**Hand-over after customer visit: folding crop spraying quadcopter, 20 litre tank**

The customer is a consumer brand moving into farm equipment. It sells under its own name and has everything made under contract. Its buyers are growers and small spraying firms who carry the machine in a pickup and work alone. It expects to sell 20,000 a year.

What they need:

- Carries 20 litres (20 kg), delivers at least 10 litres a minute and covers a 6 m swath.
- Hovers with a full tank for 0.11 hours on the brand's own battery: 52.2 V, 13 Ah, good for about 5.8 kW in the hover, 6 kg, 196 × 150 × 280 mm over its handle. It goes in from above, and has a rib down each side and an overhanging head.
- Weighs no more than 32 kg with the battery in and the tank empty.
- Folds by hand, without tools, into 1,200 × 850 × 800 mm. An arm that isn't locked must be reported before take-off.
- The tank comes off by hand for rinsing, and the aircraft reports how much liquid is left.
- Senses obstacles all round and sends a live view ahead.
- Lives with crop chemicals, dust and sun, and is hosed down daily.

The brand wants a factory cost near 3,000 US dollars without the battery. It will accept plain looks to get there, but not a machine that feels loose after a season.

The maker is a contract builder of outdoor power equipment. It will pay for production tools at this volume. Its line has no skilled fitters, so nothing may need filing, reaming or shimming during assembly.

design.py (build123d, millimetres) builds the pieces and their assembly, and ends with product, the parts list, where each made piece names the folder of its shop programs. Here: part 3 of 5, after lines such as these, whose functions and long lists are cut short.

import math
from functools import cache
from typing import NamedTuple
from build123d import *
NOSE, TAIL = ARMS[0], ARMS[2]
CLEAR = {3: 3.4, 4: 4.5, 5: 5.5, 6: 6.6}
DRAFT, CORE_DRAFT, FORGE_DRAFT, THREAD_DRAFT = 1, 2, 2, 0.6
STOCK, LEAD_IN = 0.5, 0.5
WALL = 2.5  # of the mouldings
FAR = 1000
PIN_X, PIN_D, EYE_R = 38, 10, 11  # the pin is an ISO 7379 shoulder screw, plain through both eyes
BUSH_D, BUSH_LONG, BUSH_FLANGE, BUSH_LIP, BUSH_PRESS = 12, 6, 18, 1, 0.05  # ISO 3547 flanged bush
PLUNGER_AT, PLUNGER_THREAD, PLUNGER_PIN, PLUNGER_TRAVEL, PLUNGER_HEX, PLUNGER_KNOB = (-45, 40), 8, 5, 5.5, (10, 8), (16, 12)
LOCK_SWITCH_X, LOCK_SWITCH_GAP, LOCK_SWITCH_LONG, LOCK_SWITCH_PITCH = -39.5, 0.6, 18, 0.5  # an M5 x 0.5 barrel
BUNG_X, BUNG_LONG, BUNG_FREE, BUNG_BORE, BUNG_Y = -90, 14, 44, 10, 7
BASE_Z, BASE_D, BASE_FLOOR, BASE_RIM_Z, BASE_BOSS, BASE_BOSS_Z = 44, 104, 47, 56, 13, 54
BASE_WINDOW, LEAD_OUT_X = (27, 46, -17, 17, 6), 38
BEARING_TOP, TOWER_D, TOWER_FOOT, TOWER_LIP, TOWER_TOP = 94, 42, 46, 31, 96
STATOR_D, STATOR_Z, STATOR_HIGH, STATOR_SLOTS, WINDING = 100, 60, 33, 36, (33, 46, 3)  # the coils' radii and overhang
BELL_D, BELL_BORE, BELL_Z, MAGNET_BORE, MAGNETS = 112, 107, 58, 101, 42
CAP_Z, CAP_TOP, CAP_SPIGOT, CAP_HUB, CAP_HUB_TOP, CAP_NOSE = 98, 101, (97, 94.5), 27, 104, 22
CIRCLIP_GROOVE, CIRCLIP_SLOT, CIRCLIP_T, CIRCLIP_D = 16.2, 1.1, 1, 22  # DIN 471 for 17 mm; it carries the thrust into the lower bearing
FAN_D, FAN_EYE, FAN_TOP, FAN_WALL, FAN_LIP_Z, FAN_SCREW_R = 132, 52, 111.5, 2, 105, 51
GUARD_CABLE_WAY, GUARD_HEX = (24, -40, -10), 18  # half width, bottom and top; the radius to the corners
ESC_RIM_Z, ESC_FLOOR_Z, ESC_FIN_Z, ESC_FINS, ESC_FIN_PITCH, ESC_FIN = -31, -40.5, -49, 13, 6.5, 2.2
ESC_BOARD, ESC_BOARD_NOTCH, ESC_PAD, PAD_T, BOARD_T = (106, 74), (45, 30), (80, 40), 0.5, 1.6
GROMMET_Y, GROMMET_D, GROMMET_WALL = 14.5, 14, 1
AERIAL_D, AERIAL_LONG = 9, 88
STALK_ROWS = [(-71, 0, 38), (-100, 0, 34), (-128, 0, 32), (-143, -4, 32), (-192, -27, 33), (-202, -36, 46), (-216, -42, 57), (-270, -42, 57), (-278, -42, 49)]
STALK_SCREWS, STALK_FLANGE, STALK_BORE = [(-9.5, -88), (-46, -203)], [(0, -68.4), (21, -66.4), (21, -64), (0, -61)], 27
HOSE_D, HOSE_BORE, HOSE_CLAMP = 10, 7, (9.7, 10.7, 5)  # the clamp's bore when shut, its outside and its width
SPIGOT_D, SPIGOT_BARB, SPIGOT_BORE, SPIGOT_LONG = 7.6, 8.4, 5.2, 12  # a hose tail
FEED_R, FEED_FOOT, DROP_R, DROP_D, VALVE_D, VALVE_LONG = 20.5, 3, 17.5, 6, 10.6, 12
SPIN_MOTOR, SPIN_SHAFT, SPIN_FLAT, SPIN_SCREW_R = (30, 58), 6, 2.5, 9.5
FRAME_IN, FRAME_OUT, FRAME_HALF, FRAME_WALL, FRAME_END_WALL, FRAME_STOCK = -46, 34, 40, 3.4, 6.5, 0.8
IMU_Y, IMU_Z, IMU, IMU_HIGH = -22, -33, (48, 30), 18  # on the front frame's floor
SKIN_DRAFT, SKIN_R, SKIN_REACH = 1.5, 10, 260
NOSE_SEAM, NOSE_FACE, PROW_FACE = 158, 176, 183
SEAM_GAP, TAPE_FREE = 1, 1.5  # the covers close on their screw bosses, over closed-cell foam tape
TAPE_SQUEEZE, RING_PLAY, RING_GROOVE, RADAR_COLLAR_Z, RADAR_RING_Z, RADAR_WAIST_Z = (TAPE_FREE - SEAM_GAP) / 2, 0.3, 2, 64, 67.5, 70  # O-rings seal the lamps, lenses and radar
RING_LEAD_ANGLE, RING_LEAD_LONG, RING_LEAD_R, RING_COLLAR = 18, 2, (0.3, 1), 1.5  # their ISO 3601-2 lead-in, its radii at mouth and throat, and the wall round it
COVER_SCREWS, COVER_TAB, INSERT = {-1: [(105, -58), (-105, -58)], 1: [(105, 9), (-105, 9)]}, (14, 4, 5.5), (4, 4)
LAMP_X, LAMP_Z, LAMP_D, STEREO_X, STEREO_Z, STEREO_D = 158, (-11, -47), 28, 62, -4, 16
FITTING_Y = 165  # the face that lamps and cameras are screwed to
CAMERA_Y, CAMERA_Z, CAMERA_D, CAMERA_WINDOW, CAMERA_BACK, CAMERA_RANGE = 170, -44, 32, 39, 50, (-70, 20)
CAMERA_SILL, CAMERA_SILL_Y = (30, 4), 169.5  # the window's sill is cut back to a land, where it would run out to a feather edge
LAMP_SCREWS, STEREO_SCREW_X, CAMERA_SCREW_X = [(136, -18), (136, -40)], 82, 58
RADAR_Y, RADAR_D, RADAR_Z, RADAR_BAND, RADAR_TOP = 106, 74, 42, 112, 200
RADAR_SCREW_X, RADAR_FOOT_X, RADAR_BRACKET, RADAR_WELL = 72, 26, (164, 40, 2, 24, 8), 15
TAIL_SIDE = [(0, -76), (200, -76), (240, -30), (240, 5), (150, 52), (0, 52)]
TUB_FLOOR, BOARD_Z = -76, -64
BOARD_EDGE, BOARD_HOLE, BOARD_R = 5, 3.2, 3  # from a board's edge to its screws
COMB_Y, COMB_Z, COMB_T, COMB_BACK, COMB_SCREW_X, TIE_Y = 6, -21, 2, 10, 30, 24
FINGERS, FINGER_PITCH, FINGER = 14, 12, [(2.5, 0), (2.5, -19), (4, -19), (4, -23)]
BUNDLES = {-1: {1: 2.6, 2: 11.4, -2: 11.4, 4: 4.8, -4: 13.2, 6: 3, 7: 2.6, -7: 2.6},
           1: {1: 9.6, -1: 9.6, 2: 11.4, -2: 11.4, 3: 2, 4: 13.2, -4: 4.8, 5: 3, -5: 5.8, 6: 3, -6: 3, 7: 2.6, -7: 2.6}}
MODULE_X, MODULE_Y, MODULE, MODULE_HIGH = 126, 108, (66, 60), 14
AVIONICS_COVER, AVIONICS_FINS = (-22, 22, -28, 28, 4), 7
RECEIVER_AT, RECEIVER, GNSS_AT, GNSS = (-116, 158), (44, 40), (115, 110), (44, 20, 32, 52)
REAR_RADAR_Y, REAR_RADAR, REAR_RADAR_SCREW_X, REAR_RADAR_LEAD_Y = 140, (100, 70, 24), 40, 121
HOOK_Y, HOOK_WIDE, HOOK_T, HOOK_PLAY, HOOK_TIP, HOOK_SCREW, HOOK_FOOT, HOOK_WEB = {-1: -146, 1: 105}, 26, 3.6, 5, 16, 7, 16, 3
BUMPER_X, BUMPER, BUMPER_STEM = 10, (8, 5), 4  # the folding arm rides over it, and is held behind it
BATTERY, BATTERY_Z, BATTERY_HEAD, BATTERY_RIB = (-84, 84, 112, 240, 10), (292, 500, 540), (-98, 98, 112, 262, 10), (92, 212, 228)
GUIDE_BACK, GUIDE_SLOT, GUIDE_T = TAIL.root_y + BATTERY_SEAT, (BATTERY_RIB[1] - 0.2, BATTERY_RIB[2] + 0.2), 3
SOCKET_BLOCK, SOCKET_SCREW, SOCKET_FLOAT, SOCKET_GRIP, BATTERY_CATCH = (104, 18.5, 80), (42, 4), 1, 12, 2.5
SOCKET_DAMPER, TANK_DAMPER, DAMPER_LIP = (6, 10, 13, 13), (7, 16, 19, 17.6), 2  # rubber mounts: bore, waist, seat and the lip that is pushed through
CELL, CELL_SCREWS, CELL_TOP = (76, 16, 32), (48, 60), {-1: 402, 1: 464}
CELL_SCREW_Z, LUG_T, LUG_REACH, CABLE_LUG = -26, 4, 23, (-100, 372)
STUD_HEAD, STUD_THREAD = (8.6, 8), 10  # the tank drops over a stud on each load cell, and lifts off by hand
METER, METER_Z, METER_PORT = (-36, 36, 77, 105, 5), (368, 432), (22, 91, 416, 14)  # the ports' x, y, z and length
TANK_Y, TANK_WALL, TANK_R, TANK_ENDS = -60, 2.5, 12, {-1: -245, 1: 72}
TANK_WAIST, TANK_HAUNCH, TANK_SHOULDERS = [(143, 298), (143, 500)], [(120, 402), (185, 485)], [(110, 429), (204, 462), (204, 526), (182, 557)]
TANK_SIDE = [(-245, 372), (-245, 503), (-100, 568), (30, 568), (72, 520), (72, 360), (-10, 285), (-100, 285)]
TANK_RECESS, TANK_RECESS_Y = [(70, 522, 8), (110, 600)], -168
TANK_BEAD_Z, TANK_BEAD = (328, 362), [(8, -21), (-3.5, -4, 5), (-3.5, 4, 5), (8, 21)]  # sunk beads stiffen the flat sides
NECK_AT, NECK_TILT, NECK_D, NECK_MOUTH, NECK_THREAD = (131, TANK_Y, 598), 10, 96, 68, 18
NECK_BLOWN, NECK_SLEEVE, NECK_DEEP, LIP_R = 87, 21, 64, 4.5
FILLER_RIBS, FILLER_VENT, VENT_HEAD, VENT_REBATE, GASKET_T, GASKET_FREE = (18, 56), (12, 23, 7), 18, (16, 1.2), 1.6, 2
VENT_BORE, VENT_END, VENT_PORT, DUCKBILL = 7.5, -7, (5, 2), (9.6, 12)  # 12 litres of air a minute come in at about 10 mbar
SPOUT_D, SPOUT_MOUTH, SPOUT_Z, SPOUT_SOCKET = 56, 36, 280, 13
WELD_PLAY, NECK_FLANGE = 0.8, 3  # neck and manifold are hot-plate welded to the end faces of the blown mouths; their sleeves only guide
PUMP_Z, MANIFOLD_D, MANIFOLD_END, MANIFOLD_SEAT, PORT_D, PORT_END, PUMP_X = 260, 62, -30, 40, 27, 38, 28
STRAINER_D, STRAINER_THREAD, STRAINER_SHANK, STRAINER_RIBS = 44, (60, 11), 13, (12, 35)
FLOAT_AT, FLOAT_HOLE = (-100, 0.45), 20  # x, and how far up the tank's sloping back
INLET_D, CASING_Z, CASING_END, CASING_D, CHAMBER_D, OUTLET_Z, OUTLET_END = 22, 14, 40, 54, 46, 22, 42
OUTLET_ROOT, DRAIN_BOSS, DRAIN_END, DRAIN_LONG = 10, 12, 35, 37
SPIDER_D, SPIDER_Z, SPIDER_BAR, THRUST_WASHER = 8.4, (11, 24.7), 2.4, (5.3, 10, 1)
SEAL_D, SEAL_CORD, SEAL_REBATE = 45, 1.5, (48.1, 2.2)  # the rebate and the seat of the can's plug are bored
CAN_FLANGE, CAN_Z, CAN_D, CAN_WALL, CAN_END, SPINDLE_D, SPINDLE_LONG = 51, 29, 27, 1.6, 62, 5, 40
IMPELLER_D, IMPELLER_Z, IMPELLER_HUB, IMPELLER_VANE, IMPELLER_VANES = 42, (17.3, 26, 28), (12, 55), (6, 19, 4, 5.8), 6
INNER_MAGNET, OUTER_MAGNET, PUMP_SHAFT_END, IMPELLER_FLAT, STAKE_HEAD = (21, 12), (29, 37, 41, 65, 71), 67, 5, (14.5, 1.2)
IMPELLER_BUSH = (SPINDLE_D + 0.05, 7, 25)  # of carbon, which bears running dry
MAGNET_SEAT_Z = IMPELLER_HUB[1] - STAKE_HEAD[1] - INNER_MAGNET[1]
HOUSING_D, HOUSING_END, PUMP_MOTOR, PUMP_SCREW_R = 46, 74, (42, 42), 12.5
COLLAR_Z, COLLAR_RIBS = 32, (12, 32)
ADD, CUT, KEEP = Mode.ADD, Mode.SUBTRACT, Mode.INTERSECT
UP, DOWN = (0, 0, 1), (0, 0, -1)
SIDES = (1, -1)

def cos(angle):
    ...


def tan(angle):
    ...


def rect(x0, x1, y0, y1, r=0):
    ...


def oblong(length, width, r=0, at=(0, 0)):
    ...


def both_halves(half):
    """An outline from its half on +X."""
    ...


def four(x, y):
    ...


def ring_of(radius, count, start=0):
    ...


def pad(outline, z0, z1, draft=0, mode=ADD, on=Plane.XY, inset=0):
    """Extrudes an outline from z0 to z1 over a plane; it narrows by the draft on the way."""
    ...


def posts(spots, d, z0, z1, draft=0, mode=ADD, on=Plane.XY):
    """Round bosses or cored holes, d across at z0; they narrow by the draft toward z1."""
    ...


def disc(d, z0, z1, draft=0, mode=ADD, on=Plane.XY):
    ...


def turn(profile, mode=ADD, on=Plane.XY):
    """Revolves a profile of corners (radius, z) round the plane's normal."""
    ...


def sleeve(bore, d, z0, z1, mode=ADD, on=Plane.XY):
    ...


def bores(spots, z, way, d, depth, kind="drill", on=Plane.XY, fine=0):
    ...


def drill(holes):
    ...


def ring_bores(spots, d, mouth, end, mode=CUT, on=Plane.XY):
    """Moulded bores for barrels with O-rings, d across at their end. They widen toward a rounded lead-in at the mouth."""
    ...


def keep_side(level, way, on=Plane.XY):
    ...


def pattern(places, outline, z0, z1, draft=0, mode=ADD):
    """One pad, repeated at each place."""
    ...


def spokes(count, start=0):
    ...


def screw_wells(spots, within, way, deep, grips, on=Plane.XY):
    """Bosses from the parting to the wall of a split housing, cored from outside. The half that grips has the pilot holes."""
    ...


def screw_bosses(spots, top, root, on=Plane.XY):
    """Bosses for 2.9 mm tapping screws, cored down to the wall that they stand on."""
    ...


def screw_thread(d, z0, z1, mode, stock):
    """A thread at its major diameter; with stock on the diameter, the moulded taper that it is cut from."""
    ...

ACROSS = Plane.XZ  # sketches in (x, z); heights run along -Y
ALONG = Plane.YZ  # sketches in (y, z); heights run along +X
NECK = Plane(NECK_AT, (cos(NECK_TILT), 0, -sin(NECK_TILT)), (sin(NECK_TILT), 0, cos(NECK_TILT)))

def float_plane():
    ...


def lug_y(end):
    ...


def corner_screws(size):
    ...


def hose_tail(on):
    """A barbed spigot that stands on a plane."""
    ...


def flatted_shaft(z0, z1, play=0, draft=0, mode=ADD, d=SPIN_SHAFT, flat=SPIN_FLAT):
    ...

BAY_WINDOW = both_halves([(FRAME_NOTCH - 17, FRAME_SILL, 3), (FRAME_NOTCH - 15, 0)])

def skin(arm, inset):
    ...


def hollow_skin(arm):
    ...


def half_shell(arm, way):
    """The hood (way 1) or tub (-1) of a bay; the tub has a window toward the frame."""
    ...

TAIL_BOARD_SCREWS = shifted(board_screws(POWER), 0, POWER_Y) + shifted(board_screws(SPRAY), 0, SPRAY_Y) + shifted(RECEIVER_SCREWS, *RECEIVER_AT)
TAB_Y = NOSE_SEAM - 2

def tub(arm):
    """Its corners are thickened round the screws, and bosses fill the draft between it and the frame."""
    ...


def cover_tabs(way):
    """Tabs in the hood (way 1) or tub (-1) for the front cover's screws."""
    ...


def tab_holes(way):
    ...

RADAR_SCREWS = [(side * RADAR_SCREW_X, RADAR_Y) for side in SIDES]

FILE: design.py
def nose_hood_moulding():
    with BuildPart() as wells:
        posts(RADAR_SCREWS, RADAR_WELL + 4, RADAR_Z, RADAR_BAND, -DRAFT)
        posts([(0, RADAR_Y)], RADAR_D + 2 * WALL, RADAR_COLLAR_Z, RADAR_BAND, -THREAD_DRAFT)
        add(skin(NOSE, WALL / 2), mode=KEEP)
    with BuildPart() as part:
        half_shell(NOSE, 1)
        add(wells.part)
        cover_tabs(1)
        posts(RADAR_SCREWS, RADAR_WELL, RADAR_Z + WALL, RADAR_BAND, -DRAFT, CUT)
        posts(RADAR_SCREWS, CLEAR[4], RADAR_Z, RADAR_Z + WALL, mode=CUT)
        ring_bores([(0, RADAR_Y)], RADAR_D + RING_PLAY, RADAR_COLLAR_Z, RADAR_WAIST_Z)
        posts([(0, RADAR_Y)], RADAR_D + RING_PLAY, RADAR_WAIST_Z, RADAR_BAND, -THREAD_DRAFT, CUT)
    return part.part


def make_nose_hood():
    with BuildPart() as part:
        add(nose_hood_moulding())
        drill(tab_holes(1))
    return part.part


LAMP_SPOTS = [(side * LAMP_X, z) for z in LAMP_Z for side in SIDES]
STEREO_SPOTS = [(side * STEREO_X, STEREO_Z) for side in SIDES]
BARREL_BORES, BARREL_MOUTH_Y = [(LAMP_SPOTS, LAMP_D + RING_PLAY), (STEREO_SPOTS, STEREO_D + RING_PLAY)], NOSE_FACE - WALL - RING_LEAD_LONG
FITTING_SCREWS = [(side * x, z) for x, z in (*LAMP_SCREWS, (STEREO_SCREW_X, STEREO_Z), (CAMERA_SCREW_X, CAMERA_Z)) for side in SIDES]
CAMERA_OPENING = rect(-CAMERA_WINDOW / 2, CAMERA_WINDOW / 2, TUB_FLOOR + 7, CAMERA_Z + CAMERA_WINDOW / 2, 6)


def camera_window():
    pad(CAMERA_OPENING, -NOSE_SEAM, -PROW_FACE - 1, -DRAFT, CUT, ACROSS)
    pad(oblong(*CAMERA_SILL, at=(0, CAMERA_OPENING[0][1])), -CAMERA_SILL_Y, -NOSE_FACE, -CORE_DRAFT, CUT, ACROSS)


def barrel_bores(mode):
    for spots, d in BARREL_BORES:
        ring_bores(spots, d, -BARREL_MOUTH_Y, -NOSE_FACE, mode, ACROSS)


def make_front_cover():
    with BuildPart() as part:
        add(hollow_skin(NOSE))
        keep_side(-NOSE_SEAM - SEAM_GAP, -1, ACROSS)
        screw_wells(COVER_SCREWS[1] + COVER_SCREWS[-1], skin(NOSE, WALL / 2), -1, PROW_FACE - TAB_Y, False, ACROSS.offset(-TAB_Y))
        screw_bosses(FITTING_SCREWS, -FITTING_Y, WALL + 1 - NOSE_FACE, ACROSS)
        for spots, d in BARREL_BORES:
            posts(spots, d + 2 * RING_COLLAR, -BARREL_MOUTH_Y, WALL / 2 - NOSE_FACE, -CORE_DRAFT, on=ACROSS)
        barrel_bores(CUT)
        camera_window()
    return part.part


def make_radome():
    with BuildPart() as part:
        for inset, mode in ((0, ADD), (FAN_WALL, CUT)):
            turn([(0, 0), (RADAR_D / 2 - inset, 0), (RADAR_D / 2 - inset - 1.2, RADAR_TOP - RADAR_BAND - inset, 7 - inset), (0, RADAR_TOP - RADAR_BAND - inset)], mode)
    return part.part


RADAR_BRACKET_HOLES = [(side * x, 0) for x in (RADAR_FOOT_X, RADAR_SCREW_X) for side in SIDES]


def make_radar_bracket():
    long, wide, thick, window, corner = RADAR_BRACKET
    with BuildPart() as part:
        pad(oblong(long, wide, corner), 0, thick)
        posts(RADAR_BRACKET_HOLES, CLEAR[4], 0, thick, mode=CUT)
        disc(window, 0, thick, mode=CUT)
    return part.part


def finger_x(k):
    """Fingers count outward from the middle, from 1 and from -1."""
    return (k - math.copysign(0.5, k)) * FINGER_PITCH


def comb_outline():
    fingers = [(finger_x(k + 1) + side * x, y - COMB_BACK / 2) for k in range(FINGERS // 2) for side in (-1, 1) for x, y in FINGER[::-side]]
    return both_halves(fingers + [(FINGERS * FINGER_PITCH / 2, way * COMB_BACK / 2) for way in (-1, 1)])


def make_tie_comb():
    """The harnesses are tied to its fingers where they pass from a bay into the frame."""
    with BuildPart() as part:
        pad(comb_outline(), 0, COMB_T)
        posts(ring_of(COMB_SCREW_X, 2), CLEAR[3], 0, COMB_T, mode=CUT)
    return part.part


def make_tail_tub():
    with BuildPart() as part:
        tub(TAIL)
        screw_bosses(TAIL_BOARD_SCREWS, BOARD_Z, TUB_FLOOR + WALL)
        posts([(side * REAR_RADAR_SCREW_X, REAR_RADAR_Y) for side in SIDES], CLEAR[4], TUB_FLOOR, TUB_FLOOR + WALL, mode=CUT)
        posts([(0, REAR_RADAR_LEAD_Y)], 9, TUB_FLOOR, TUB_FLOOR + WALL, mode=CUT)
    return part.part


GNSS_SPOTS, TAIL_TOP = [(side * GNSS_AT[0], GNSS_AT[1]) for side in SIDES], TAIL_SIDE[-1][1]


def make_tail_hood():
    with BuildPart() as part:
        half_shell(TAIL, 1)
        posts(GNSS_SPOTS, 12.4, TAIL_TOP - WALL, TAIL_TOP, mode=CUT)
    return part.part


def make_avionics_cover():
    x0, x1, y0, y1, _ = AVIONICS_COVER
    with BuildPart() as part:
        pattern([(0, side * (MODULE[1] / 2 - BOARD_EDGE)) for side in SIDES], oblong(MODULE[0], 9, 4), 0, FAN_WALL, CORE_DRAFT)
        pad(rect(*AVIONICS_COVER), 0, MODULE_HIGH / 2, CORE_DRAFT)
        pattern([((k - AVIONICS_FINS // 2) * 6, 0) for k in range(AVIONICS_FINS)], oblong(ESC_FIN, y1 - y0 - 4, 1), MODULE_HIGH / 2, MODULE_HIGH, CORE_DRAFT)
        pad(rect(*AVIONICS_COVER), 0, MODULE_HIGH / 2 - FAN_WALL, 3, CUT, inset=FAN_WALL)
        posts(corner_screws(MODULE), CLEAR[3], 0, FAN_WALL, -CORE_DRAFT, CUT)
    return part.part


# ---------------------------------------------------------------- Tank and pumps


def tank_block(front, inset):
    with BuildPart() as block:
        for end in SIDES:
            pad(both_halves(front), -TANK_Y, -TANK_Y + end * SKIN_REACH, DRAFT, on=ACROSS, inset=TANK_R)
        pad(TANK_SIDE, -FAR, FAR, mode=KEEP, on=ALONG, inset=TANK_R)
        offset(amount=TANK_R - inset, kind=Kind.ARC)
    return block.part


def tank_form(inset):
    with BuildPart() as form:
        for front in (TANK_WAIST, TANK_HAUNCH, TANK_SHOULDERS):
            add(tank_block(front, inset))
        for z in TANK_BEAD_Z:
            for side, end in four(1, 1):
                pad([(side * (TANK_WAIST[0][0] + x), z + dz, *r) for x, dz, *r in TANK_BEAD], -TANK_Y, -TANK_Y + end * SKIN_REACH, -DRAFT, CUT, ACROSS, -inset)
        with BuildPart(mode=CUT) as recess:
            pad(both_halves(TANK_RECESS), -TANK_RECESS_Y - inset, -TANK_ENDS[-1], -CORE_DRAFT, on=ACROSS, inset=-inset)
            fillet(recess.faces().sort_by(Axis.Y)[-1].edges(), TANK_WALL + inset)
        for mouth, d in ((NECK, NECK_BLOWN), (Plane((0, TANK_Y, SPOUT_Z), (1, 0, 0), DOWN), SPOUT_D)):
            turn([(0, -inset), (d / 2 - inset, -inset, LIP_R - inset), (d / 2 - inset, -NECK_DEEP), (0, -NECK_DEEP)], on=mouth)
            fillet(form.edges(Select.NEW), 1 + inset)
    return form.part


TANK_HOLES = bores([(0, 0)], 0, -1, FLOAT_HOLE, TANK_WALL + 2, on=float_plane())


def make_tank():
    with BuildPart() as part:
        add(tank_form(0))
        add(tank_form(TANK_WALL), mode=CUT)
        posts([(0, TANK_Y)], SPOUT_MOUTH, SPOUT_Z, SPOUT_Z + TANK_WALL + 1, mode=CUT)
        fillet(part.edges(Select.NEW).sort_by(Axis.Z)[-1], TANK_WALL - 0.5)
        disc(NECK_MOUTH, 1, -TANK_WALL - 1, mode=CUT, on=NECK)
        drill(TANK_HOLES)
    return part.part


def make_filler_neck():
    with BuildPart() as part:
        sleeve(NECK_BLOWN + WELD_PLAY, NECK_D, -NECK_SLEEVE, 0)
        sleeve(NECK_MOUTH, NECK_D, -NECK_FLANGE, 0)
    return part.part


def screw_cap(d, thread, ribs, stock):
    """A ribbed cap whose inner face lies at Z = 0, open downward."""
    count, reach = ribs
    turn([(0, 3), (d / 2 + 2.3, 3, 3), (d / 2 + 2.6, -thread), (0, -thread)])
    pattern(spokes(count), rect(d / 2 + 1, reach, -1.4, 1.4, 1), -thread, 0, DRAFT)
    screw_thread(d, -thread, 0, CUT, stock)


def make_filler_cap(stock=0):
    bore, d, high = FILLER_VENT
    with BuildPart() as part:
        screw_cap(NECK_D, NECK_THREAD, FILLER_RIBS, stock)
        turn([(d / 2 - 2, 3), (d / 2, 3), (d / 2 - 0.3, high), (d / 2 - 1.7, high)])
        disc(bore + 0.2, 0, 3, mode=CUT)
        disc(VENT_REBATE[0], 3 - VENT_REBATE[1], 3, mode=CUT)
    return part.part


def make_strainer_cap(stock=0):
    with BuildPart() as part:
        screw_cap(*STRAINER_THREAD, STRAINER_RIBS, stock)
        pad(oblong(30, 2.6, 1), 3, 7, CORE_DRAFT)
    return part.part


LUG_LEAN = (LUG_REACH - 4) * tan(THREAD_DRAFT)
TANK_DAMPER_GRIP = LUG_T - 0.3


def lug_holes(lug):
    return bores([(0, LUG_REACH)], 0, 1, lug[3], LUG_T + 1, on=ALONG)


def lug_moulding(lug):
    """Welded to the tank by its back, on Z = 0; its foot lies on X = 0."""
    wide, reach, high, _ = lug
    with BuildPart() as part:
        pad(rect(0, high, -wide / 2, wide / 2, 1), 0, LUG_T - 1, THREAD_DRAFT)
        pad(rect(-LUG_LEAN * 0.7, LUG_T, -wide / 2, wide / 2, 1), 0, reach, THREAD_DRAFT)
        with BuildPart(mode=ADD):
            pattern([(0, side * (wide / 2 - 3)) for side in SIDES], rect(1, high - 1, -1.4, 1.4), 0, reach, THREAD_DRAFT)
            pad([(0, 0), (high, 0), (LUG_T - 1, reach - 1), (0, reach - 1)], -FAR, FAR, mode=KEEP, on=ACROSS)
    return part.part


def make_tank_lug(lug):
    with BuildPart() as part:
        add(lug_moulding(lug))
        drill(lug_holes(lug))
    return part.part


MANIFOLD_SEAT_Z = SPOUT_Z - PUMP_Z


def manifold_port(side, mode):
    turn([(0, side * 20), (INLET_D / 2 - 3, side * 20), (INLET_D / 2 - 2.8, side * PUMP_X), (INLET_D / 2 - 0.15, side * PUMP_X), (INLET_D / 2, side * PORT_END), (0, side * PORT_END)], mode, ALONG)


def make_manifold(stock=0):
    top = MANIFOLD_SEAT_Z + SPOUT_SOCKET
    with BuildPart() as part:
        disc(MANIFOLD_D, 0, top, DRAFT)
        disc(MANIFOLD_D, 0, MANIFOLD_END + STRAINER_SHANK, DRAFT)
        screw_thread(STRAINER_THREAD[0], MANIFOLD_END + STRAINER_SHANK, MANIFOLD_END, ADD, stock)
        for side in SIDES:
            disc(PORT_D, 0, side * PORT_END, on=ALONG)
        disc(SPOUT_D + WELD_PLAY, MANIFOLD_SEAT_Z, top, -THREAD_DRAFT, CUT)
        disc(MANIFOLD_D - 8, MANIFOLD_END, MANIFOLD_SEAT_Z - WALL, THREAD_DRAFT, CUT)
        disc(SPOUT_MOUTH, 0, top, mode=CUT)
        for side in SIDES:
            manifold_port(side, CUT)
    return part.part


OUTLET_FOOT, DRAIN_SEAT = Plane((OUTLET_END - SPIGOT_LONG, 0, OUTLET_Z), UP, (1, 0, 0)), Plane((0, DRAIN_END, OUTLET_Z), UP, (0, 1, 0))
DRAIN_HOLES = bores([(0, 0)], 0, -1, 6, DRAIN_END - CHAMBER_D / 2 + 2.5, "tap", DRAIN_SEAT)


def outlet_bore(mode):
    disc(SPIGOT_BORE, SPIGOT_LONG, CHAMBER_D / 2 - 2 - OUTLET_FOOT.origin.X, THREAD_DRAFT, mode, OUTLET_FOOT)


def casing_moulding(stock):
    floor, (low, high) = CASING_Z + WALL, SPIDER_Z
    with BuildPart() as part:
        turn([(INLET_D / 2 - 2, 0), (INLET_D / 2 - 0.17, 0), (INLET_D / 2 + 0.04, CASING_Z), (CHAMBER_D / 2 + 2.3, CASING_Z, 3), (CHAMBER_D / 2 + WALL, CAN_Z), (INLET_D / 2 - 2.4, CAN_Z)])
        screw_thread(CASING_D, CASING_END, CAN_Z, ADD, stock)
        disc(OUTLET_ROOT, CHAMBER_D / 2 - OUTLET_FOOT.origin.X, 0, on=OUTLET_FOOT)
        hose_tail(OUTLET_FOOT)
        disc(DRAIN_BOSS, CHAMBER_D / 2 - DRAIN_END, 0, DRAFT, on=DRAIN_SEAT)
        disc(4.4, 0, CHAMBER_D / 2 + WALL - DRAIN_END, DRAFT, CUT, DRAIN_SEAT)
        disc(CHAMBER_D - STOCK, CASING_END, floor, THREAD_DRAFT, CUT)
        if not stock:
            disc(CHAMBER_D, CASING_END, CAN_Z - STOCK, mode=CUT)
            disc(SEAL_REBATE[0], CASING_END, CASING_END - SEAL_REBATE[1], mode=CUT)
        outlet_bore(CUT)
        # a spider in the inlet steadies the spindle and takes the impeller's thrust
        pad(oblong(INLET_D - 2, SPIDER_BAR), floor, low, DRAFT)
        for z in (low, high):
            disc(SPIDER_D, floor, z, DRAFT)
            disc(SPINDLE_D, floor, z, -THREAD_DRAFT, CUT)
    return part.part


def make_pump_casing(side):
    """The drain's boss points down on the right pump, and is opened there."""
    with BuildPart() as part:
        add(casing_moulding(0))
        if side < 0:
            drill(DRAIN_HOLES)
    return part.part


CAN_PLUG, CAN_TOP = CHAMBER_D - 0.1, CASING_END + WALL


def make_pump_can():
    plug, cup, seat, boss = CAN_PLUG / 2, CAN_D / 2, SPINDLE_D / 2, IMPELLER_HUB[1] + 0.4
    with BuildPart() as part:
        turn([(cup - CAN_WALL, CAN_Z), (plug - 0.15, CAN_Z), (plug, CASING_END), (CAN_FLANGE / 2, CASING_END), (CAN_FLANGE / 2, CAN_TOP), (plug - 2, CAN_TOP), (plug - 2.2, CAN_Z + 2),
              (cup, CAN_Z + 2), (cup - 0.4, CAN_END), (0, CAN_END), (0, CAN_END - CAN_WALL), (seat, CAN_END - CAN_WALL), (seat, boss), (SPINDLE_D - 0.6, boss),
              (SPINDLE_D - 0.4, CAN_END - CAN_WALL), (cup - CAN_WALL - 0.4, CAN_END - CAN_WALL)])
    return part.part


def make_spindle():
    return make_ring(0, SPINDLE_D, CAN_END - CAN_WALL - SPINDLE_LONG, CAN_END - CAN_WALL)


IMPELLER_HOLES = bores([(0, 0)], IMPELLER_Z[1], 1, IMPELLER_BUSH[1], IMPELLER_HUB[1] - IMPELLER_Z[1] + 2, "ream")


def impeller_moulding(stud):
    """The hub's flat drives the magnet, and its end is staked over it. As moulded, the hub stands proud by stud."""
    (tips, face, back), (hub, end), top = IMPELLER_Z, IMPELLER_HUB, MAGNET_SEAT_Z + INNER_MAGNET[1]
    with BuildPart() as part:
        disc(IMPELLER_D, face, back)
        disc(hub + 1.8, back, MAGNET_SEAT_Z, DRAFT)
        flatted_shaft(MAGNET_SEAT_Z, top + stud, draft=THREAD_DRAFT, d=hub, flat=IMPELLER_FLAT)
        if not stud:
            disc(STAKE_HEAD[0], top, end)
        pattern(spokes(IMPELLER_VANES), rect(*IMPELLER_VANE), face, tips, DRAFT)
        disc(IMPELLER_BUSH[1] - 1.2, face, end + stud, -THREAD_DRAFT, CUT)
    return part.part


def make_impeller(stud=0):
    with BuildPart() as part:
        add(impeller_moulding(stud))
        drill(IMPELLER_HOLES)
    return part.part


PUMP_SCREWS, HOUSING_TOP = ring_of(PUMP_SCREW_R, 2), CAN_TOP + WALL


def make_pump_housing():
    with BuildPart() as part:
        disc(CAN_FLANGE, CAN_TOP, HOUSING_TOP)
        disc(HOUSING_D, HOUSING_TOP, HOUSING_END, DRAFT)
        disc(HOUSING_D - 2 * WALL, CAN_TOP, HOUSING_END - WALL, DRAFT, CUT)
        disc(SPIN_SHAFT + 2, CAN_TOP, HOUSING_END, mode=CUT)
        posts(PUMP_SCREWS, CLEAR[3], CAN_TOP, HOUSING_END, mode=CUT)
    return part.part


def make_pump_collar(stock=0):
    with BuildPart() as part:
        screw_cap(CASING_D, HOUSING_TOP - COLLAR_Z, COLLAR_RIBS, stock)
        disc(HOUSING_D + 0.6, 0, 3, mode=CUT)
    return part.part


# ---------------------------------------------------------------- Bought parts

CAP_HEADS = {3: (5.5, 2.5), 4: (7, 3), 5: (8.5, 4), 6: (10, 5)}  # head and key
BUTTON_HEADS = {3: (5.7, 1.65, 2), 4: (7.6, 2.2, 2.5), 5: (9.5, 2.75, 3)}
SHOULDERS = {6: (10, 4.5, 3, 5, 9.5), 8: (13, 5.5, 4, 6, 11), 10: (16, 7, 5, 8, 13)}  # head, its height and key; thread and its length
NUTS = {4: (7, 3.2, 5), 5: (8, 4.7, 6.2), 6: (10, 5.2, 7), 8: (13, 6.8, 9.2), 12: (18, 6, 6)}  # flats, hexagon's height, whole height


def hexagon(flats):
    return ring_of(flats / 2 / cos(30), 6)


def make_cap_screw(d, long):
    head, key = CAP_HEADS[d]
    with BuildPart() as part:
        turn([(0, -long), (d / 2, -long), (d / 2, 0), (head / 2, 0), (head / 2, d), (0, d)])
        pad(hexagon(key), d / 2, d, mode=CUT)
    return part.part


def make_button_screw(d, long):
    head, high, key = BUTTON_HEADS[d]
    with BuildPart() as part:
        turn([(0, -long), (d / 2, -long), (d / 2, 0), (head / 2, 0), (head / 2, high / 4), (head / 4, high), (0, high)])
        pad(hexagon(key), high / 3, high, mode=CUT)
    return part.part


def make_shoulder_screw(d, long):
    head, high, key, m, end = SHOULDERS[d]
    with BuildPart() as part:
        turn([(0, -long - end), (m / 2, -long - end), (m / 2, -long), (d / 2, -long), (d / 2, 0), (head / 2, 0), (head / 2, high, 0.6), (0, high)])
        pad(hexagon(key), high / 2, high, mode=CUT)
    return part.part


def make_tank_stud():
    (head, high), neck, top = STUD_HEAD, TANK_DAMPER[0] / 2, TANK_DAMPER_GRIP + 2 * DAMPER_LIP
    with BuildPart() as part:
        turn([(0, -STUD_THREAD), (2.5, -STUD_THREAD), (2.5, 0), (neck, 0), (neck, top), (head / 2, top + 1), (head / 2, top + 2), (2.5, top + high), (0, top + high)])
        pad(hexagon(3), top + high - 3, top + high, mode=CUT)
    return part.part


def make_switch_nut():
    with BuildPart() as part:
        pad(hexagon(NUTS[5][0]), 0, 2.5)
        disc(5, 0, 2.5, mode=CUT)
    return part.part


def make_tapping_screw(d, long):
    with BuildPart() as part:
        turn([(0, -long), (0.1 * d, -long), (d / 2, 0.8 * d - long), (d / 2, 0), (0.95 * d, 0), (0.95 * d, d / 2), (0.6 * d, 0.8 * d), (0, 0.8 * d)])
    return part.part


def make_nut(d):
    flats, high, whole = NUTS[d]
    with BuildPart() as part:
        pad(hexagon(flats), 0, high)
        disc(0.9 * flats, 0, whole)
        disc(d, 0, whole, mode=CUT)
    return part.part


def make_ring(bore, d, z0, z1):
    with BuildPart() as part:
        sleeve(bore, d, z0, z1)
    return part.part


def make_hinge_bush():
    with BuildPart() as part:
        sleeve(PIN_D + 0.06, BUSH_D + BUSH_PRESS, -BUSH_LONG, 0)
        sleeve(PIN_D + 0.06, BUSH_FLANGE, 0, BUSH_LIP)
    return part.part


def make_lock_switch():
    with BuildPart() as part:
        disc(5, -LOCK_SWITCH_LONG, 0)
    return part.part


def make_plunger_body():
    with BuildPart() as part:
        disc(PLUNGER_THREAD, -PLUNGER_THREAD, 0)
        pad(hexagon(PLUNGER_HEX[0]), 0, PLUNGER_HEX[1])
        disc(PLUNGER_PIN + 0.06, -FAR, FAR, mode=CUT)
    return part.part


def make_plunger_pin():
    (d, high), foot, tip, pin = PLUNGER_KNOB, PLUNGER_HEX[1], 0.3 - PLUNGER_THREAD - PLUNGER_TRAVEL, PLUNGER_PIN / 2
    with BuildPart() as part:
        turn([(0, tip), (pin, tip, 0.8), (pin, foot), (d / 2 - 3, foot), (d / 2 - 3, foot + high / 2, 2), (d / 2, foot + high - 4), (d / 2, foot + high, 2), (0, foot + high)])
    return part.part


def make_stator():
    inner, outer, overhang = WINDING
    with BuildPart() as part:
        sleeve(TOWER_D + 0.04, 2 * inner, STATOR_Z, STATOR_Z + STATOR_HIGH)
        posts(ring_of((TOWER_D / 2 + inner) / 2, 8), 7, STATOR_Z, STATOR_Z + STATOR_HIGH, mode=CUT)
        pattern(spokes(STATOR_SLOTS), rect(outer - 1, STATOR_D / 2 - 0.1, -3.2, 3.2), STATOR_Z, STATOR_Z + STATOR_HIGH)
        turn(rect(inner - 1, outer, STATOR_Z - overhang, STATOR_Z + STATOR_HIGH + overhang, overhang - 0.5))
        pad(oblong(7, 18, 3, (LEAD_OUT_X, 0)), STATOR_Z, BASE_Z)
    return part.part


def make_magnet_ring():
    with BuildPart() as part:
        sleeve(BELL_BORE + 0.04, BELL_D, BELL_Z, CAP_Z)
        pattern(spokes(MAGNETS), rect(MAGNET_BORE / 2, BELL_BORE / 2 + 0.5, -3.2, 3.2), STATOR_Z, STATOR_Z + STATOR_HIGH)
    return part.part


def make_circlip():
    with BuildPart() as part:
        sleeve(CIRCLIP_GROOVE, CIRCLIP_D, 0, CIRCLIP_T)
        pad(rect(0, CIRCLIP_D, -1.5, 1.5), 0, CIRCLIP_T, mode=CUT)
    return part.part


def make_cable_bung(sides):
    with BuildPart() as part:
        disc(BUNG_FREE, -BUNG_LONG / 2, BUNG_LONG / 2)
        posts([(side * BUNG_Y, 0) for side in sides], BUNG_BORE, -BUNG_LONG, BUNG_LONG, mode=CUT)
    return part.part


def make_grommet(d, wall):
    with BuildPart() as part:
        sleeve(d - 2 * GROMMET_WALL, d + 1.6, -wall - 2, 1.5)
        sleeve(d, 2 * d, -wall - 0.5, 0, CUT)
    return part.part


def make_damper(size, grip):
    bore, waist, seat, lip = size
    with BuildPart() as part:
        sleeve(bore, seat, 0, DAMPER_LIP)
        sleeve(bore, waist, DAMPER_LIP, DAMPER_LIP + grip)
        sleeve(bore, lip, DAMPER_LIP + grip, grip + 2 * DAMPER_LIP)
    return part.part


def make_bumper():
    (d, high), stem = BUMPER, BUMPER_STEM / 2
    with BuildPart() as part:
        turn([(0, high), (d / 2, high, 2), (d / 2, 0), (stem, 0), (stem, -HOOK_T), (stem + 0.7, -HOOK_T), (1, -HOOK_T - 3), (0, -HOOK_T - 3)])
    return part.part


def make_slab(size, high, r=0):
    with BuildPart() as part:
        pad(oblong(*size, r), 0, high)
    return part.part


def make_aerial():
    under = STALK_ROWS[0][0]
    with BuildPart() as part:
        turn(STALK_FLANGE)
        pad(ring_of(GUARD_HEX, 6), under, STALK_FLANGE[2][1])
        turn([(0, under + 1.3), (GUARD_HEX + 2, under + 1.3), (GUARD_HEX + 1, under - 0.5), (AERIAL_D / 2 + 0.5, under - 2, 2), (AERIAL_D / 2, under - AERIAL_LONG, 3), (0, under - AERIAL_LONG)])
    return part.part


def make_small_motor(size, shaft, screws):
    """A sealed brushless motor with its driver; its face lies on Z = 0."""
    d, long = size
    with BuildPart() as part:
        turn([(shaft / 2 + 0.03, 0), (d / 2, 0), (d / 2, long, 3), (0, long), (0, long - 5), (shaft / 2 + 0.03, long - 5)])
        posts(screws, 3, 0, 6, mode=CUT)
    return part.part


def make_motor_shaft(end, shoulder, top):
    """Flatted from its end to the shoulder, and tapped in its end."""
    with BuildPart() as part:
        disc(SPIN_SHAFT, shoulder + 0.2, top - 5.1)
        flatted_shaft(end, shoulder + 0.2)
        disc(3, end, end + 8, mode=CUT)
    return part.part


def make_drip_valve():
    with BuildPart() as part:
        disc(VALVE_D, 0, VALVE_LONG)
        hose_tail(-Plane.XY)
        hose_tail(Plane.XY.offset(VALVE_LONG))
        disc(SPIGOT_BORE, -FAR, FAR, mode=CUT)
    return part.part


def make_hose_end(long):
    """As it lies stretched over its hose tails."""
    return make_ring(SPIGOT_D - 0.2, HOSE_D + 0.2, 0, long)


def make_ear_clamp():
    bore, d, wide = HOSE_CLAMP
    with BuildPart() as part:
        disc(d, 0, wide)
        pad(rect(-2, 2, 0, d / 2 + 2, 0.8), 0, wide)
        disc(bore, 0, wide, mode=CUT)
    return part.part


def make_drain_cock():
    with BuildPart() as part:
        turn([(0, -11), (3, -11), (3, 0), (6, 0), (6, 12), (3.5, 20), (3, DRAIN_LONG), (0, DRAIN_LONG)])
        pad(hexagon(11), 1, 6)
    return part.part


def make_vent():
    bore, _, high = FILLER_VENT
    with BuildPart() as part:
        turn([(0, VENT_END), (bore / 2, VENT_END), (bore / 2, 3), (VENT_HEAD / 2, 3), (VENT_HEAD / 2, high + 3.5, 1), (0, high + 3.5)])
        disc(VENT_BORE, VENT_END, high + VENT_PORT[1], mode=CUT)
        pattern(spokes(4), rect(0, VENT_HEAD, -VENT_PORT[0] / 2, VENT_PORT[0] / 2), high, high + VENT_PORT[1], mode=CUT)
    return part.part

def make_duckbill():
    """Shut, as it is until the pumps draw."""
    d, long = DUCKBILL
    with BuildPart() as part:
        disc(d, VENT_END, VENT_END - long)
        pad(both_halves([(d / 2 + 2, VENT_END), (0.6, VENT_END - long)]), -d, d, mode=KEEP, on=ACROSS)
        disc(VENT_BORE, VENT_END, VENT_END - long + 2, 19, CUT)
    return part.part


def make_impeller_magnet():
    d, long = INNER_MAGNET
    with BuildPart() as part:
        disc(d, MAGNET_SEAT_Z, MAGNET_SEAT_Z + long)
        flatted_shaft(MAGNET_SEAT_Z, MAGNET_SEAT_Z + long, mode=CUT, d=IMPELLER_HUB[0], flat=IMPELLER_FLAT)
    return part.part


def make_magnet_cup():
    bore, d, mouth, floor, end = OUTER_MAGNET
    with BuildPart() as part:
        sleeve(bore, d, mouth, floor)
        sleeve(CLEAR[3], d, floor, PUMP_SHAFT_END)
        disc(2 * SPIN_SHAFT, PUMP_SHAFT_END, end)
        flatted_shaft(PUMP_SHAFT_END, end, 0.02, mode=CUT)
    return part.part


def make_o_ring(bore):
    with BuildPart() as part:
        Torus((bore + SEAL_CORD) / 2, SEAL_CORD / 2)
    return part.part


def ring_grooves(spots, d, z):
    """For an O-ring round each barrel."""
    for spot in spots:
        sleeve(d - RING_GROOVE, d + 1, z - RING_GROOVE / 2, z + RING_GROOVE / 2, CUT, Plane((*spot, 0)))


def make_hood_tape(arm):
    """Drawn free, as it is stuck along the hood's rim."""
    with BuildPart() as part:
        add(hollow_skin(arm))
        pad(rect(-FAR, FAR, 0, NOSE_SEAM if arm is NOSE else FAR), -TAPE_SQUEEZE, SEAM_GAP + TAPE_SQUEEZE, mode=KEEP)
    return part.part


def make_cover_tape():
    with BuildPart() as part:
        add(hollow_skin(NOSE))
        pad(rect(-FAR, FAR, NOSE_SEAM - TAPE_SQUEEZE, NOSE_SEAM + SEAM_GAP + TAPE_SQUEEZE), -FAR, FAR, mode=KEEP)
    return part.part


def make_camera_tape():
    with BuildPart() as part:
        pad(CAMERA_OPENING, -FITTING_Y, -PROW_FACE - 1, on=ACROSS, inset=SHROUD_PLAY - TAPE_FREE)
        pad(CAMERA_OPENING, 0, -FAR, mode=CUT, on=ACROSS, inset=SHROUD_PLAY)
        add(hollow_skin(NOSE), mode=KEEP)
    return part.part


def make_cable_strip(arm):
    """As it lies pressed round the bundles."""
    with BuildPart() as part:
        pad(BAY_WINDOW, 1 - FRAME_OUT, -FRAME_OUT - 4, on=ACROSS, inset=-TAPE_SQUEEZE)
        for finger, across in BUNDLES[arm.end].items():
            posts([(finger_x(finger), COMB_Z + COMB_T + across / 2)], across + 1, 0, -FAR, mode=CUT, on=ACROSS)
    return part.part


def make_strainer():
    low, high = MANIFOLD_END - GASKET_T, MANIFOLD_SEAT_Z - WALL
    with BuildPart() as part:
        sleeve(MANIFOLD_SEAT, STRAINER_D, low, high)
        pattern(spokes(16), rect(MANIFOLD_SEAT / 2 - 2, STRAINER_D, -2.5, 2.5), low + 6, high - 5, mode=CUT)
    return part.part


def make_float_switch():
    with BuildPart() as part:
        turn([(0, 14), (7, 14), (7, 7), (14, 7), (14, 2), (7, 2), (7, -7), (9.5, -7), (9.5, -9), (4, -9), (4, -16), (8.5, -16), (8.5, -46, 3), (0, -46)])
    return part.part


def make_float_bung():
    """The switch's nut draws it up, so that it swells in the hole and behind the wall."""
    waist = FLOAT_HOLE / 2 + 0.5
    with BuildPart() as part:
        turn([(7, 2), (14, 2), (14, 0), (waist, 0), (waist, -TANK_WALL), (waist + 0.8, -TANK_WALL - 1), (9.5, -7), (7, -7)])
    return part.part


def make_flow_meter():
    x, y, z, long = METER_PORT
    with BuildPart() as part:
        pad(rect(*METER), *METER_Z)
        for side in SIDES:
            posts([(side * x, y)], 17, METER_Z[0], METER_Z[0] - long)
            posts([(y, z)], 17, side * METER[1], side * (METER[1] + long), on=ALONG)
            posts([(side * x, y)], HOSE_BORE, METER_Z[0] - long, z + HOSE_BORE, mode=CUT)
            posts([(y, z)], HOSE_BORE - 1, side * x, side * FAR, mode=CUT, on=ALONG)
        posts([(0, lug_y(1))], 5, METER_Z[1], METER_Z[1] - 10, mode=CUT)
    return part.part


def make_load_cell():
    long, wide, high = CELL
    with BuildPart() as part:
        pad(rect(-10, long - 10, 1 - wide / 2, wide / 2 - 1), -high, 0)
        pad(rect(CELL_SCREWS[0] - 6, long - 10, -wide / 2, wide / 2), -high, 0)
        pad(rect(8, CELL_SCREWS[0] - 10, 5 - high, -5, 8), -wide, wide, mode=CUT, on=ACROSS)
        posts([(x, CELL_SCREW_Z) for x in CELL_SCREWS], 5, -wide, wide, mode=CUT, on=ACROSS)
        disc(5, 0, -12, mode=CUT)
    return part.part


SOCKET_Y, SOCKET_TOP = GUIDE_BACK - DAMPER_LIP, BATTERY_Z[1] - SOCKET_FLOAT
SOCKET_SCREWS = [(side * SOCKET_SCREW[0], TAIL.root_z + SOCKET_SCREW[1]) for side in SIDES]
SOCKET_BLADES = [(x, SOCKET_Y - SOCKET_BLOCK[1] / 2) for x in range(-30, 31, 12)]


def make_battery():
    (low, neck, top), (reach, y0, y1) = BATTERY_Z, BATTERY_RIB
    middle, catch = (BATTERY[2] + BATTERY[3]) / 2, neck - SOCKET_BLOCK[2]
    with BuildPart() as part:
        pad(rect(*BATTERY), low, neck)
        pad(rect(*BATTERY_HEAD), neck, top)
        fillet(part.faces().sort_by(Axis.Z)[-1].edges(), 6)
        pattern([(side * BATTERY[1], y) for side in SIDES for y in range(BATTERY[2] + 20, y0 - 8, 12)], oblong(6, 6), low + 20, neck - 20, mode=CUT)
        pad(rect(-reach - 1.6, reach + 1.6, y0, y1), low + 32, neck)
        pad(rect(-reach - 1.6, reach + 1.6, y0, y1), low + 32, low + 20, 20)  # the ribs taper to find the guides
        pad(oblong(140, 64, 24, (0, top)), -middle - 12, -middle + 12, on=ACROSS)
        pad([(-56, top), (56, top), (56, top + 22, 14), (-56, top + 22, 14)], -middle - 12, -middle + 12, mode=CUT, on=ACROSS)
        pattern(SOCKET_BLADES, oblong(2.1, 12.2), neck, neck + 16, mode=CUT)
        pad([(BATTERY[3], catch), (SOCKET_Y - SOCKET_BLOCK[1] + BATTERY_CATCH, catch), (BATTERY[3], catch - 14)], -15, 15, on=ALONG)  # the sprung latch
    return part.part


def make_battery_socket():
    wide, deep, high = SOCKET_BLOCK
    with BuildPart() as part:
        pad(rect(-wide / 2, wide / 2, SOCKET_Y - deep, SOCKET_Y, 2), BATTERY_Z[1] - high, SOCKET_TOP)
        pattern(SOCKET_BLADES, oblong(2, 12), SOCKET_TOP, BATTERY_Z[1] + 15)
        posts(SOCKET_SCREWS, SOCKET_DAMPER[1], 0, -FAR, mode=CUT, on=ACROSS)
        posts(SOCKET_SCREWS, SOCKET_DAMPER[2] + 2, 0, SOCKET_GRIP - SOCKET_Y, mode=CUT, on=ACROSS)
    return part.part


def make_radar():
    with BuildPart() as part:
        disc(RADAR_D, RADAR_Z, RADAR_BAND)
        ring_grooves([(0, 0)], RADAR_D, RADAR_RING_Z)
        disc(RADAR_D - 2 * FAN_WALL - 0.3, RADAR_BAND, RADAR_BAND + 8)
        pad(oblong(RADAR_D - 14, 16, 2), RADAR_BAND, RADAR_TOP - 10)
        posts(ring_of(RADAR_FOOT_X, 2), 4, RADAR_Z, RADAR_Z + 8, mode=CUT)
    return part.part


def make_rear_radar():
    with BuildPart() as part:
        pad(oblong(*REAR_RADAR[:2], 12), 0, -REAR_RADAR[2], 6)
        fillet(part.faces().sort_by(Axis.Z)[0].edges(), 5)
        posts(ring_of(REAR_RADAR_SCREW_X, 2), 4, 0, -8, mode=CUT)
    return part.part


LAMP_MIDDLE = sum(LAMP_Z) / 2
LAMP_BARRELS, LAMP_EARS = [(0, z - LAMP_MIDDLE) for z in LAMP_Z], [(x - LAMP_X, z - LAMP_MIDDLE) for x, z in LAMP_SCREWS]
FITTING_REACH, FITTING_RING_Z = NOSE_FACE + 1 - FITTING_Y, NOSE_FACE - WALL / 2 - FITTING_Y


def make_spotlight():
    with BuildPart() as part:
        pad(rect(LAMP_EARS[0][0] - 5, LAMP_D / 2, -32, 32, 12), -3, 0)
        posts(LAMP_BARRELS, LAMP_D, 0, FITTING_REACH)
        ring_grooves(LAMP_BARRELS, LAMP_D, FITTING_RING_Z)
        posts(LAMP_BARRELS, LAMP_D - 10, FITTING_REACH - 3, FITTING_REACH, mode=CUT)
        pattern([(x, 0) for x in range(-10, 11, 5)], oblong(2, 44), -3, -10)
        posts(LAMP_EARS, CLEAR[3], -3, 0, mode=CUT)
    return part.part


def make_stereo_camera():
    with BuildPart() as part:
        pad(oblong(2 * STEREO_SCREW_X + 10, 18, 4), -3, 0)
        pad(oblong(2 * STEREO_X + 20, 18, 4), -14, 0)
        posts(ring_of(STEREO_X, 2), STEREO_D, 0, FITTING_REACH)
        ring_grooves(ring_of(STEREO_X, 2), STEREO_D, FITTING_RING_Z)
        posts(ring_of(STEREO_X, 2), STEREO_D - 4, FITTING_REACH, FITTING_REACH - 2, 45, CUT)
        posts(ring_of(STEREO_SCREW_X, 2), CLEAR[3], -3, 0, mode=CUT)
    return part.part


CAMERA_REACH, CAMERA_CHEEK = CAMERA_Y - FITTING_Y, 14
GIMBAL, SHROUD_PLAY = Plane((0, FITTING_Y, CAMERA_Z), (1, 0, 0), (0, 1, 0)), 0.7


def make_camera_drive():
    """Its shroud is a closed cup round the head, and fills the cover's window."""
    floor = CAMERA_Y - CAMERA_D / 2 - 1
    with BuildPart() as shroud:
        pad(CAMERA_OPENING, WALL - floor, -PROW_FACE - 1, on=ACROSS, inset=SHROUD_PLAY)
        pad(CAMERA_OPENING, -floor, -FAR, mode=CUT, on=ACROSS, inset=WALL)
        add(skin(NOSE, 0), mode=KEEP)
    with BuildPart() as part:
        pad(oblong(2 * CAMERA_SCREW_X + 10, 18, 4), -3, 0)
        pad(oblong(2 * CAMERA_CHEEK + 24, 20, 3), -20, CAMERA_REACH + 6)
        pad(oblong(2 * CAMERA_CHEEK + 24, CAMERA_BACK, 3), -20, -6)
        pad(oblong(2 * CAMERA_CHEEK + 0.2, FAR), CAMERA_REACH - CAMERA_D / 2 - 1, FAR, mode=CUT)
        add(GIMBAL.location.inverse() * shroud.part)
        posts([(0, CAMERA_REACH)], 8.06, -CAMERA_CHEEK - 6, CAMERA_CHEEK + 6, mode=CUT, on=ALONG)
        posts(ring_of(CAMERA_SCREW_X, 2), CLEAR[3], -3, 0, mode=CUT)
    return part.part


def make_camera_head():
    with BuildPart() as part:
        Sphere(CAMERA_D / 2)
        pad(oblong(2 * CAMERA_CHEEK, FAR), -FAR, CAMERA_D / 2 - 2, mode=KEEP)
        disc(12, CAMERA_D / 2 - 2, CAMERA_D / 2 - 4, 45, CUT)
        disc(8, -CAMERA_CHEEK - 5, CAMERA_CHEEK + 5, on=ALONG)
    return part.part


def make_module(size, screws, sockets):
    """A sealed receiver on a flange, with two SMA sockets on top."""
    with BuildPart() as part:
        pad(oblong(*size, 3), 0, BOARD_T)
        pad(oblong(size[0] - 4 * BOARD_EDGE, size[1], 3), 0, MODULE_HIGH)
        posts(sockets, 6.3, MODULE_HIGH, MODULE_HIGH + 5)
        posts(screws, BOARD_HOLE, 0, BOARD_T, mode=CUT)
    return part.part


def make_inertial_module():
    with BuildPart() as part:
        pad(oblong(*IMU, 3), 0, BOARD_T)
        pad(oblong(IMU[1], IMU[1], 3), 0, IMU_HIGH)
        posts(corner_screws(IMU), CLEAR[3], 0, BOARD_T, mode=CUT)
    return part.part


RADIO_SOCKETS, RECEIVER_SOCKETS = [(side * 12, -18) for side in SIDES], [(0, side * 10) for side in SIDES]


def make_satellite_antenna():
    foot, shoulder, d, high = GNSS
    with BuildPart() as part:
        turn([(0, -12), (6, -12), (6, 0), (foot / 2, 0), (foot / 2 - 1, shoulder, 3), (d / 2 + 0.5, shoulder), (d / 2, high, 4), (0, high)])
    return part.part


# ---------------------------------------------------------------- Places, joins and order of assembly

PLACES, BODIES, JOINS, JOINTS, STOPS, DRIVES = {}, {"body": []}, [], [], [], []
X_WAY, Y_WAY, Z_WAY = Vector(1, 0, 0), Vector(0, 1, 0), Vector(0, 0, 1)


class Bench:
    """Places copies in one frame and on one body, and notes the steps that put them there."""

    def __init__(self, place=Location(), body="body", steps=None):
        self.place, self.body, self.steps = place, body, [] if steps is None else steps

    def point(self, *xyz):
        return (self.place * Pos(*xyz)).position

    def way(self, xyz):
        return self.point(*xyz) - self.place.position

    def at(self, place=Location(), body=None):
        return Bench(self.place * place, body or self.body, self.steps)

    def aside(self, place=Location(), body=None):
        return Bench(self.place * place, body or self.body)

    def copy(self, name, place=Location(), body=None):
        PLACES.setdefault(name, []).append(self.place * place)
        BODIES.setdefault(body or self.body, []).append(f"{name}-{len(PLACES[name])}")
        return BODIES[body or self.body][-1]

    def step(self, names, way, travel=100, **more):
        self.steps.append({"put": names, "from": self.way(way), "travel": travel, **more})
        return names

    def put(self, name, place=Location(), way=UP, travel=100, **joins):
        """Puts one copy; each further word is a kind of join, and names the copy that it is joined to."""
        copy = self.copy(name, place)
        JOINS.extend([copy, other, kind] for kind, other in joins.items())
        return self.step([copy], way, travel)[0]

    def fasten(self, name, spots, z, way=1, on=Plane.XY):
        """Screws or nuts that bear at z and come from that way."""
        facing = Location() if way > 0 else Rot(180, 0, 0)
        travel = float(name.rpartition("x")[2]) + (15 if "Shoulder" in name else 2) if "x" in name else 14
        return self.step([self.copy(name, on.location * Pos(*spot, z) * facing) for spot in spots], on.z_dir * way, travel)

    def fit(self, name, group, way, travel=150, **more):
        self.steps.append({"group": name, "steps": group.steps})
        self.step([f"@{name}"], way, travel, **more)

    def hinge(self, name, on, at=(0, 0, 0), axis=UP, **more):
        JOINTS.append({"name": name, "type": "hinge", "on": on, "moves": name, "at": self.point(*at), "axis": self.way(axis), **more})


def drive(joint, by, rated, peak, rpm):
    DRIVES.append({"joint": joint, "by": by, "rated": rated, "peak": peak, "speed": 6 * rpm, "brake": False})


def which(arm):
    return "Front" if arm.end < 0 else "Rear"


def hand(side):
    return "left" if side > 0 else "right"


FLIP = Rot(180, 0, 0)
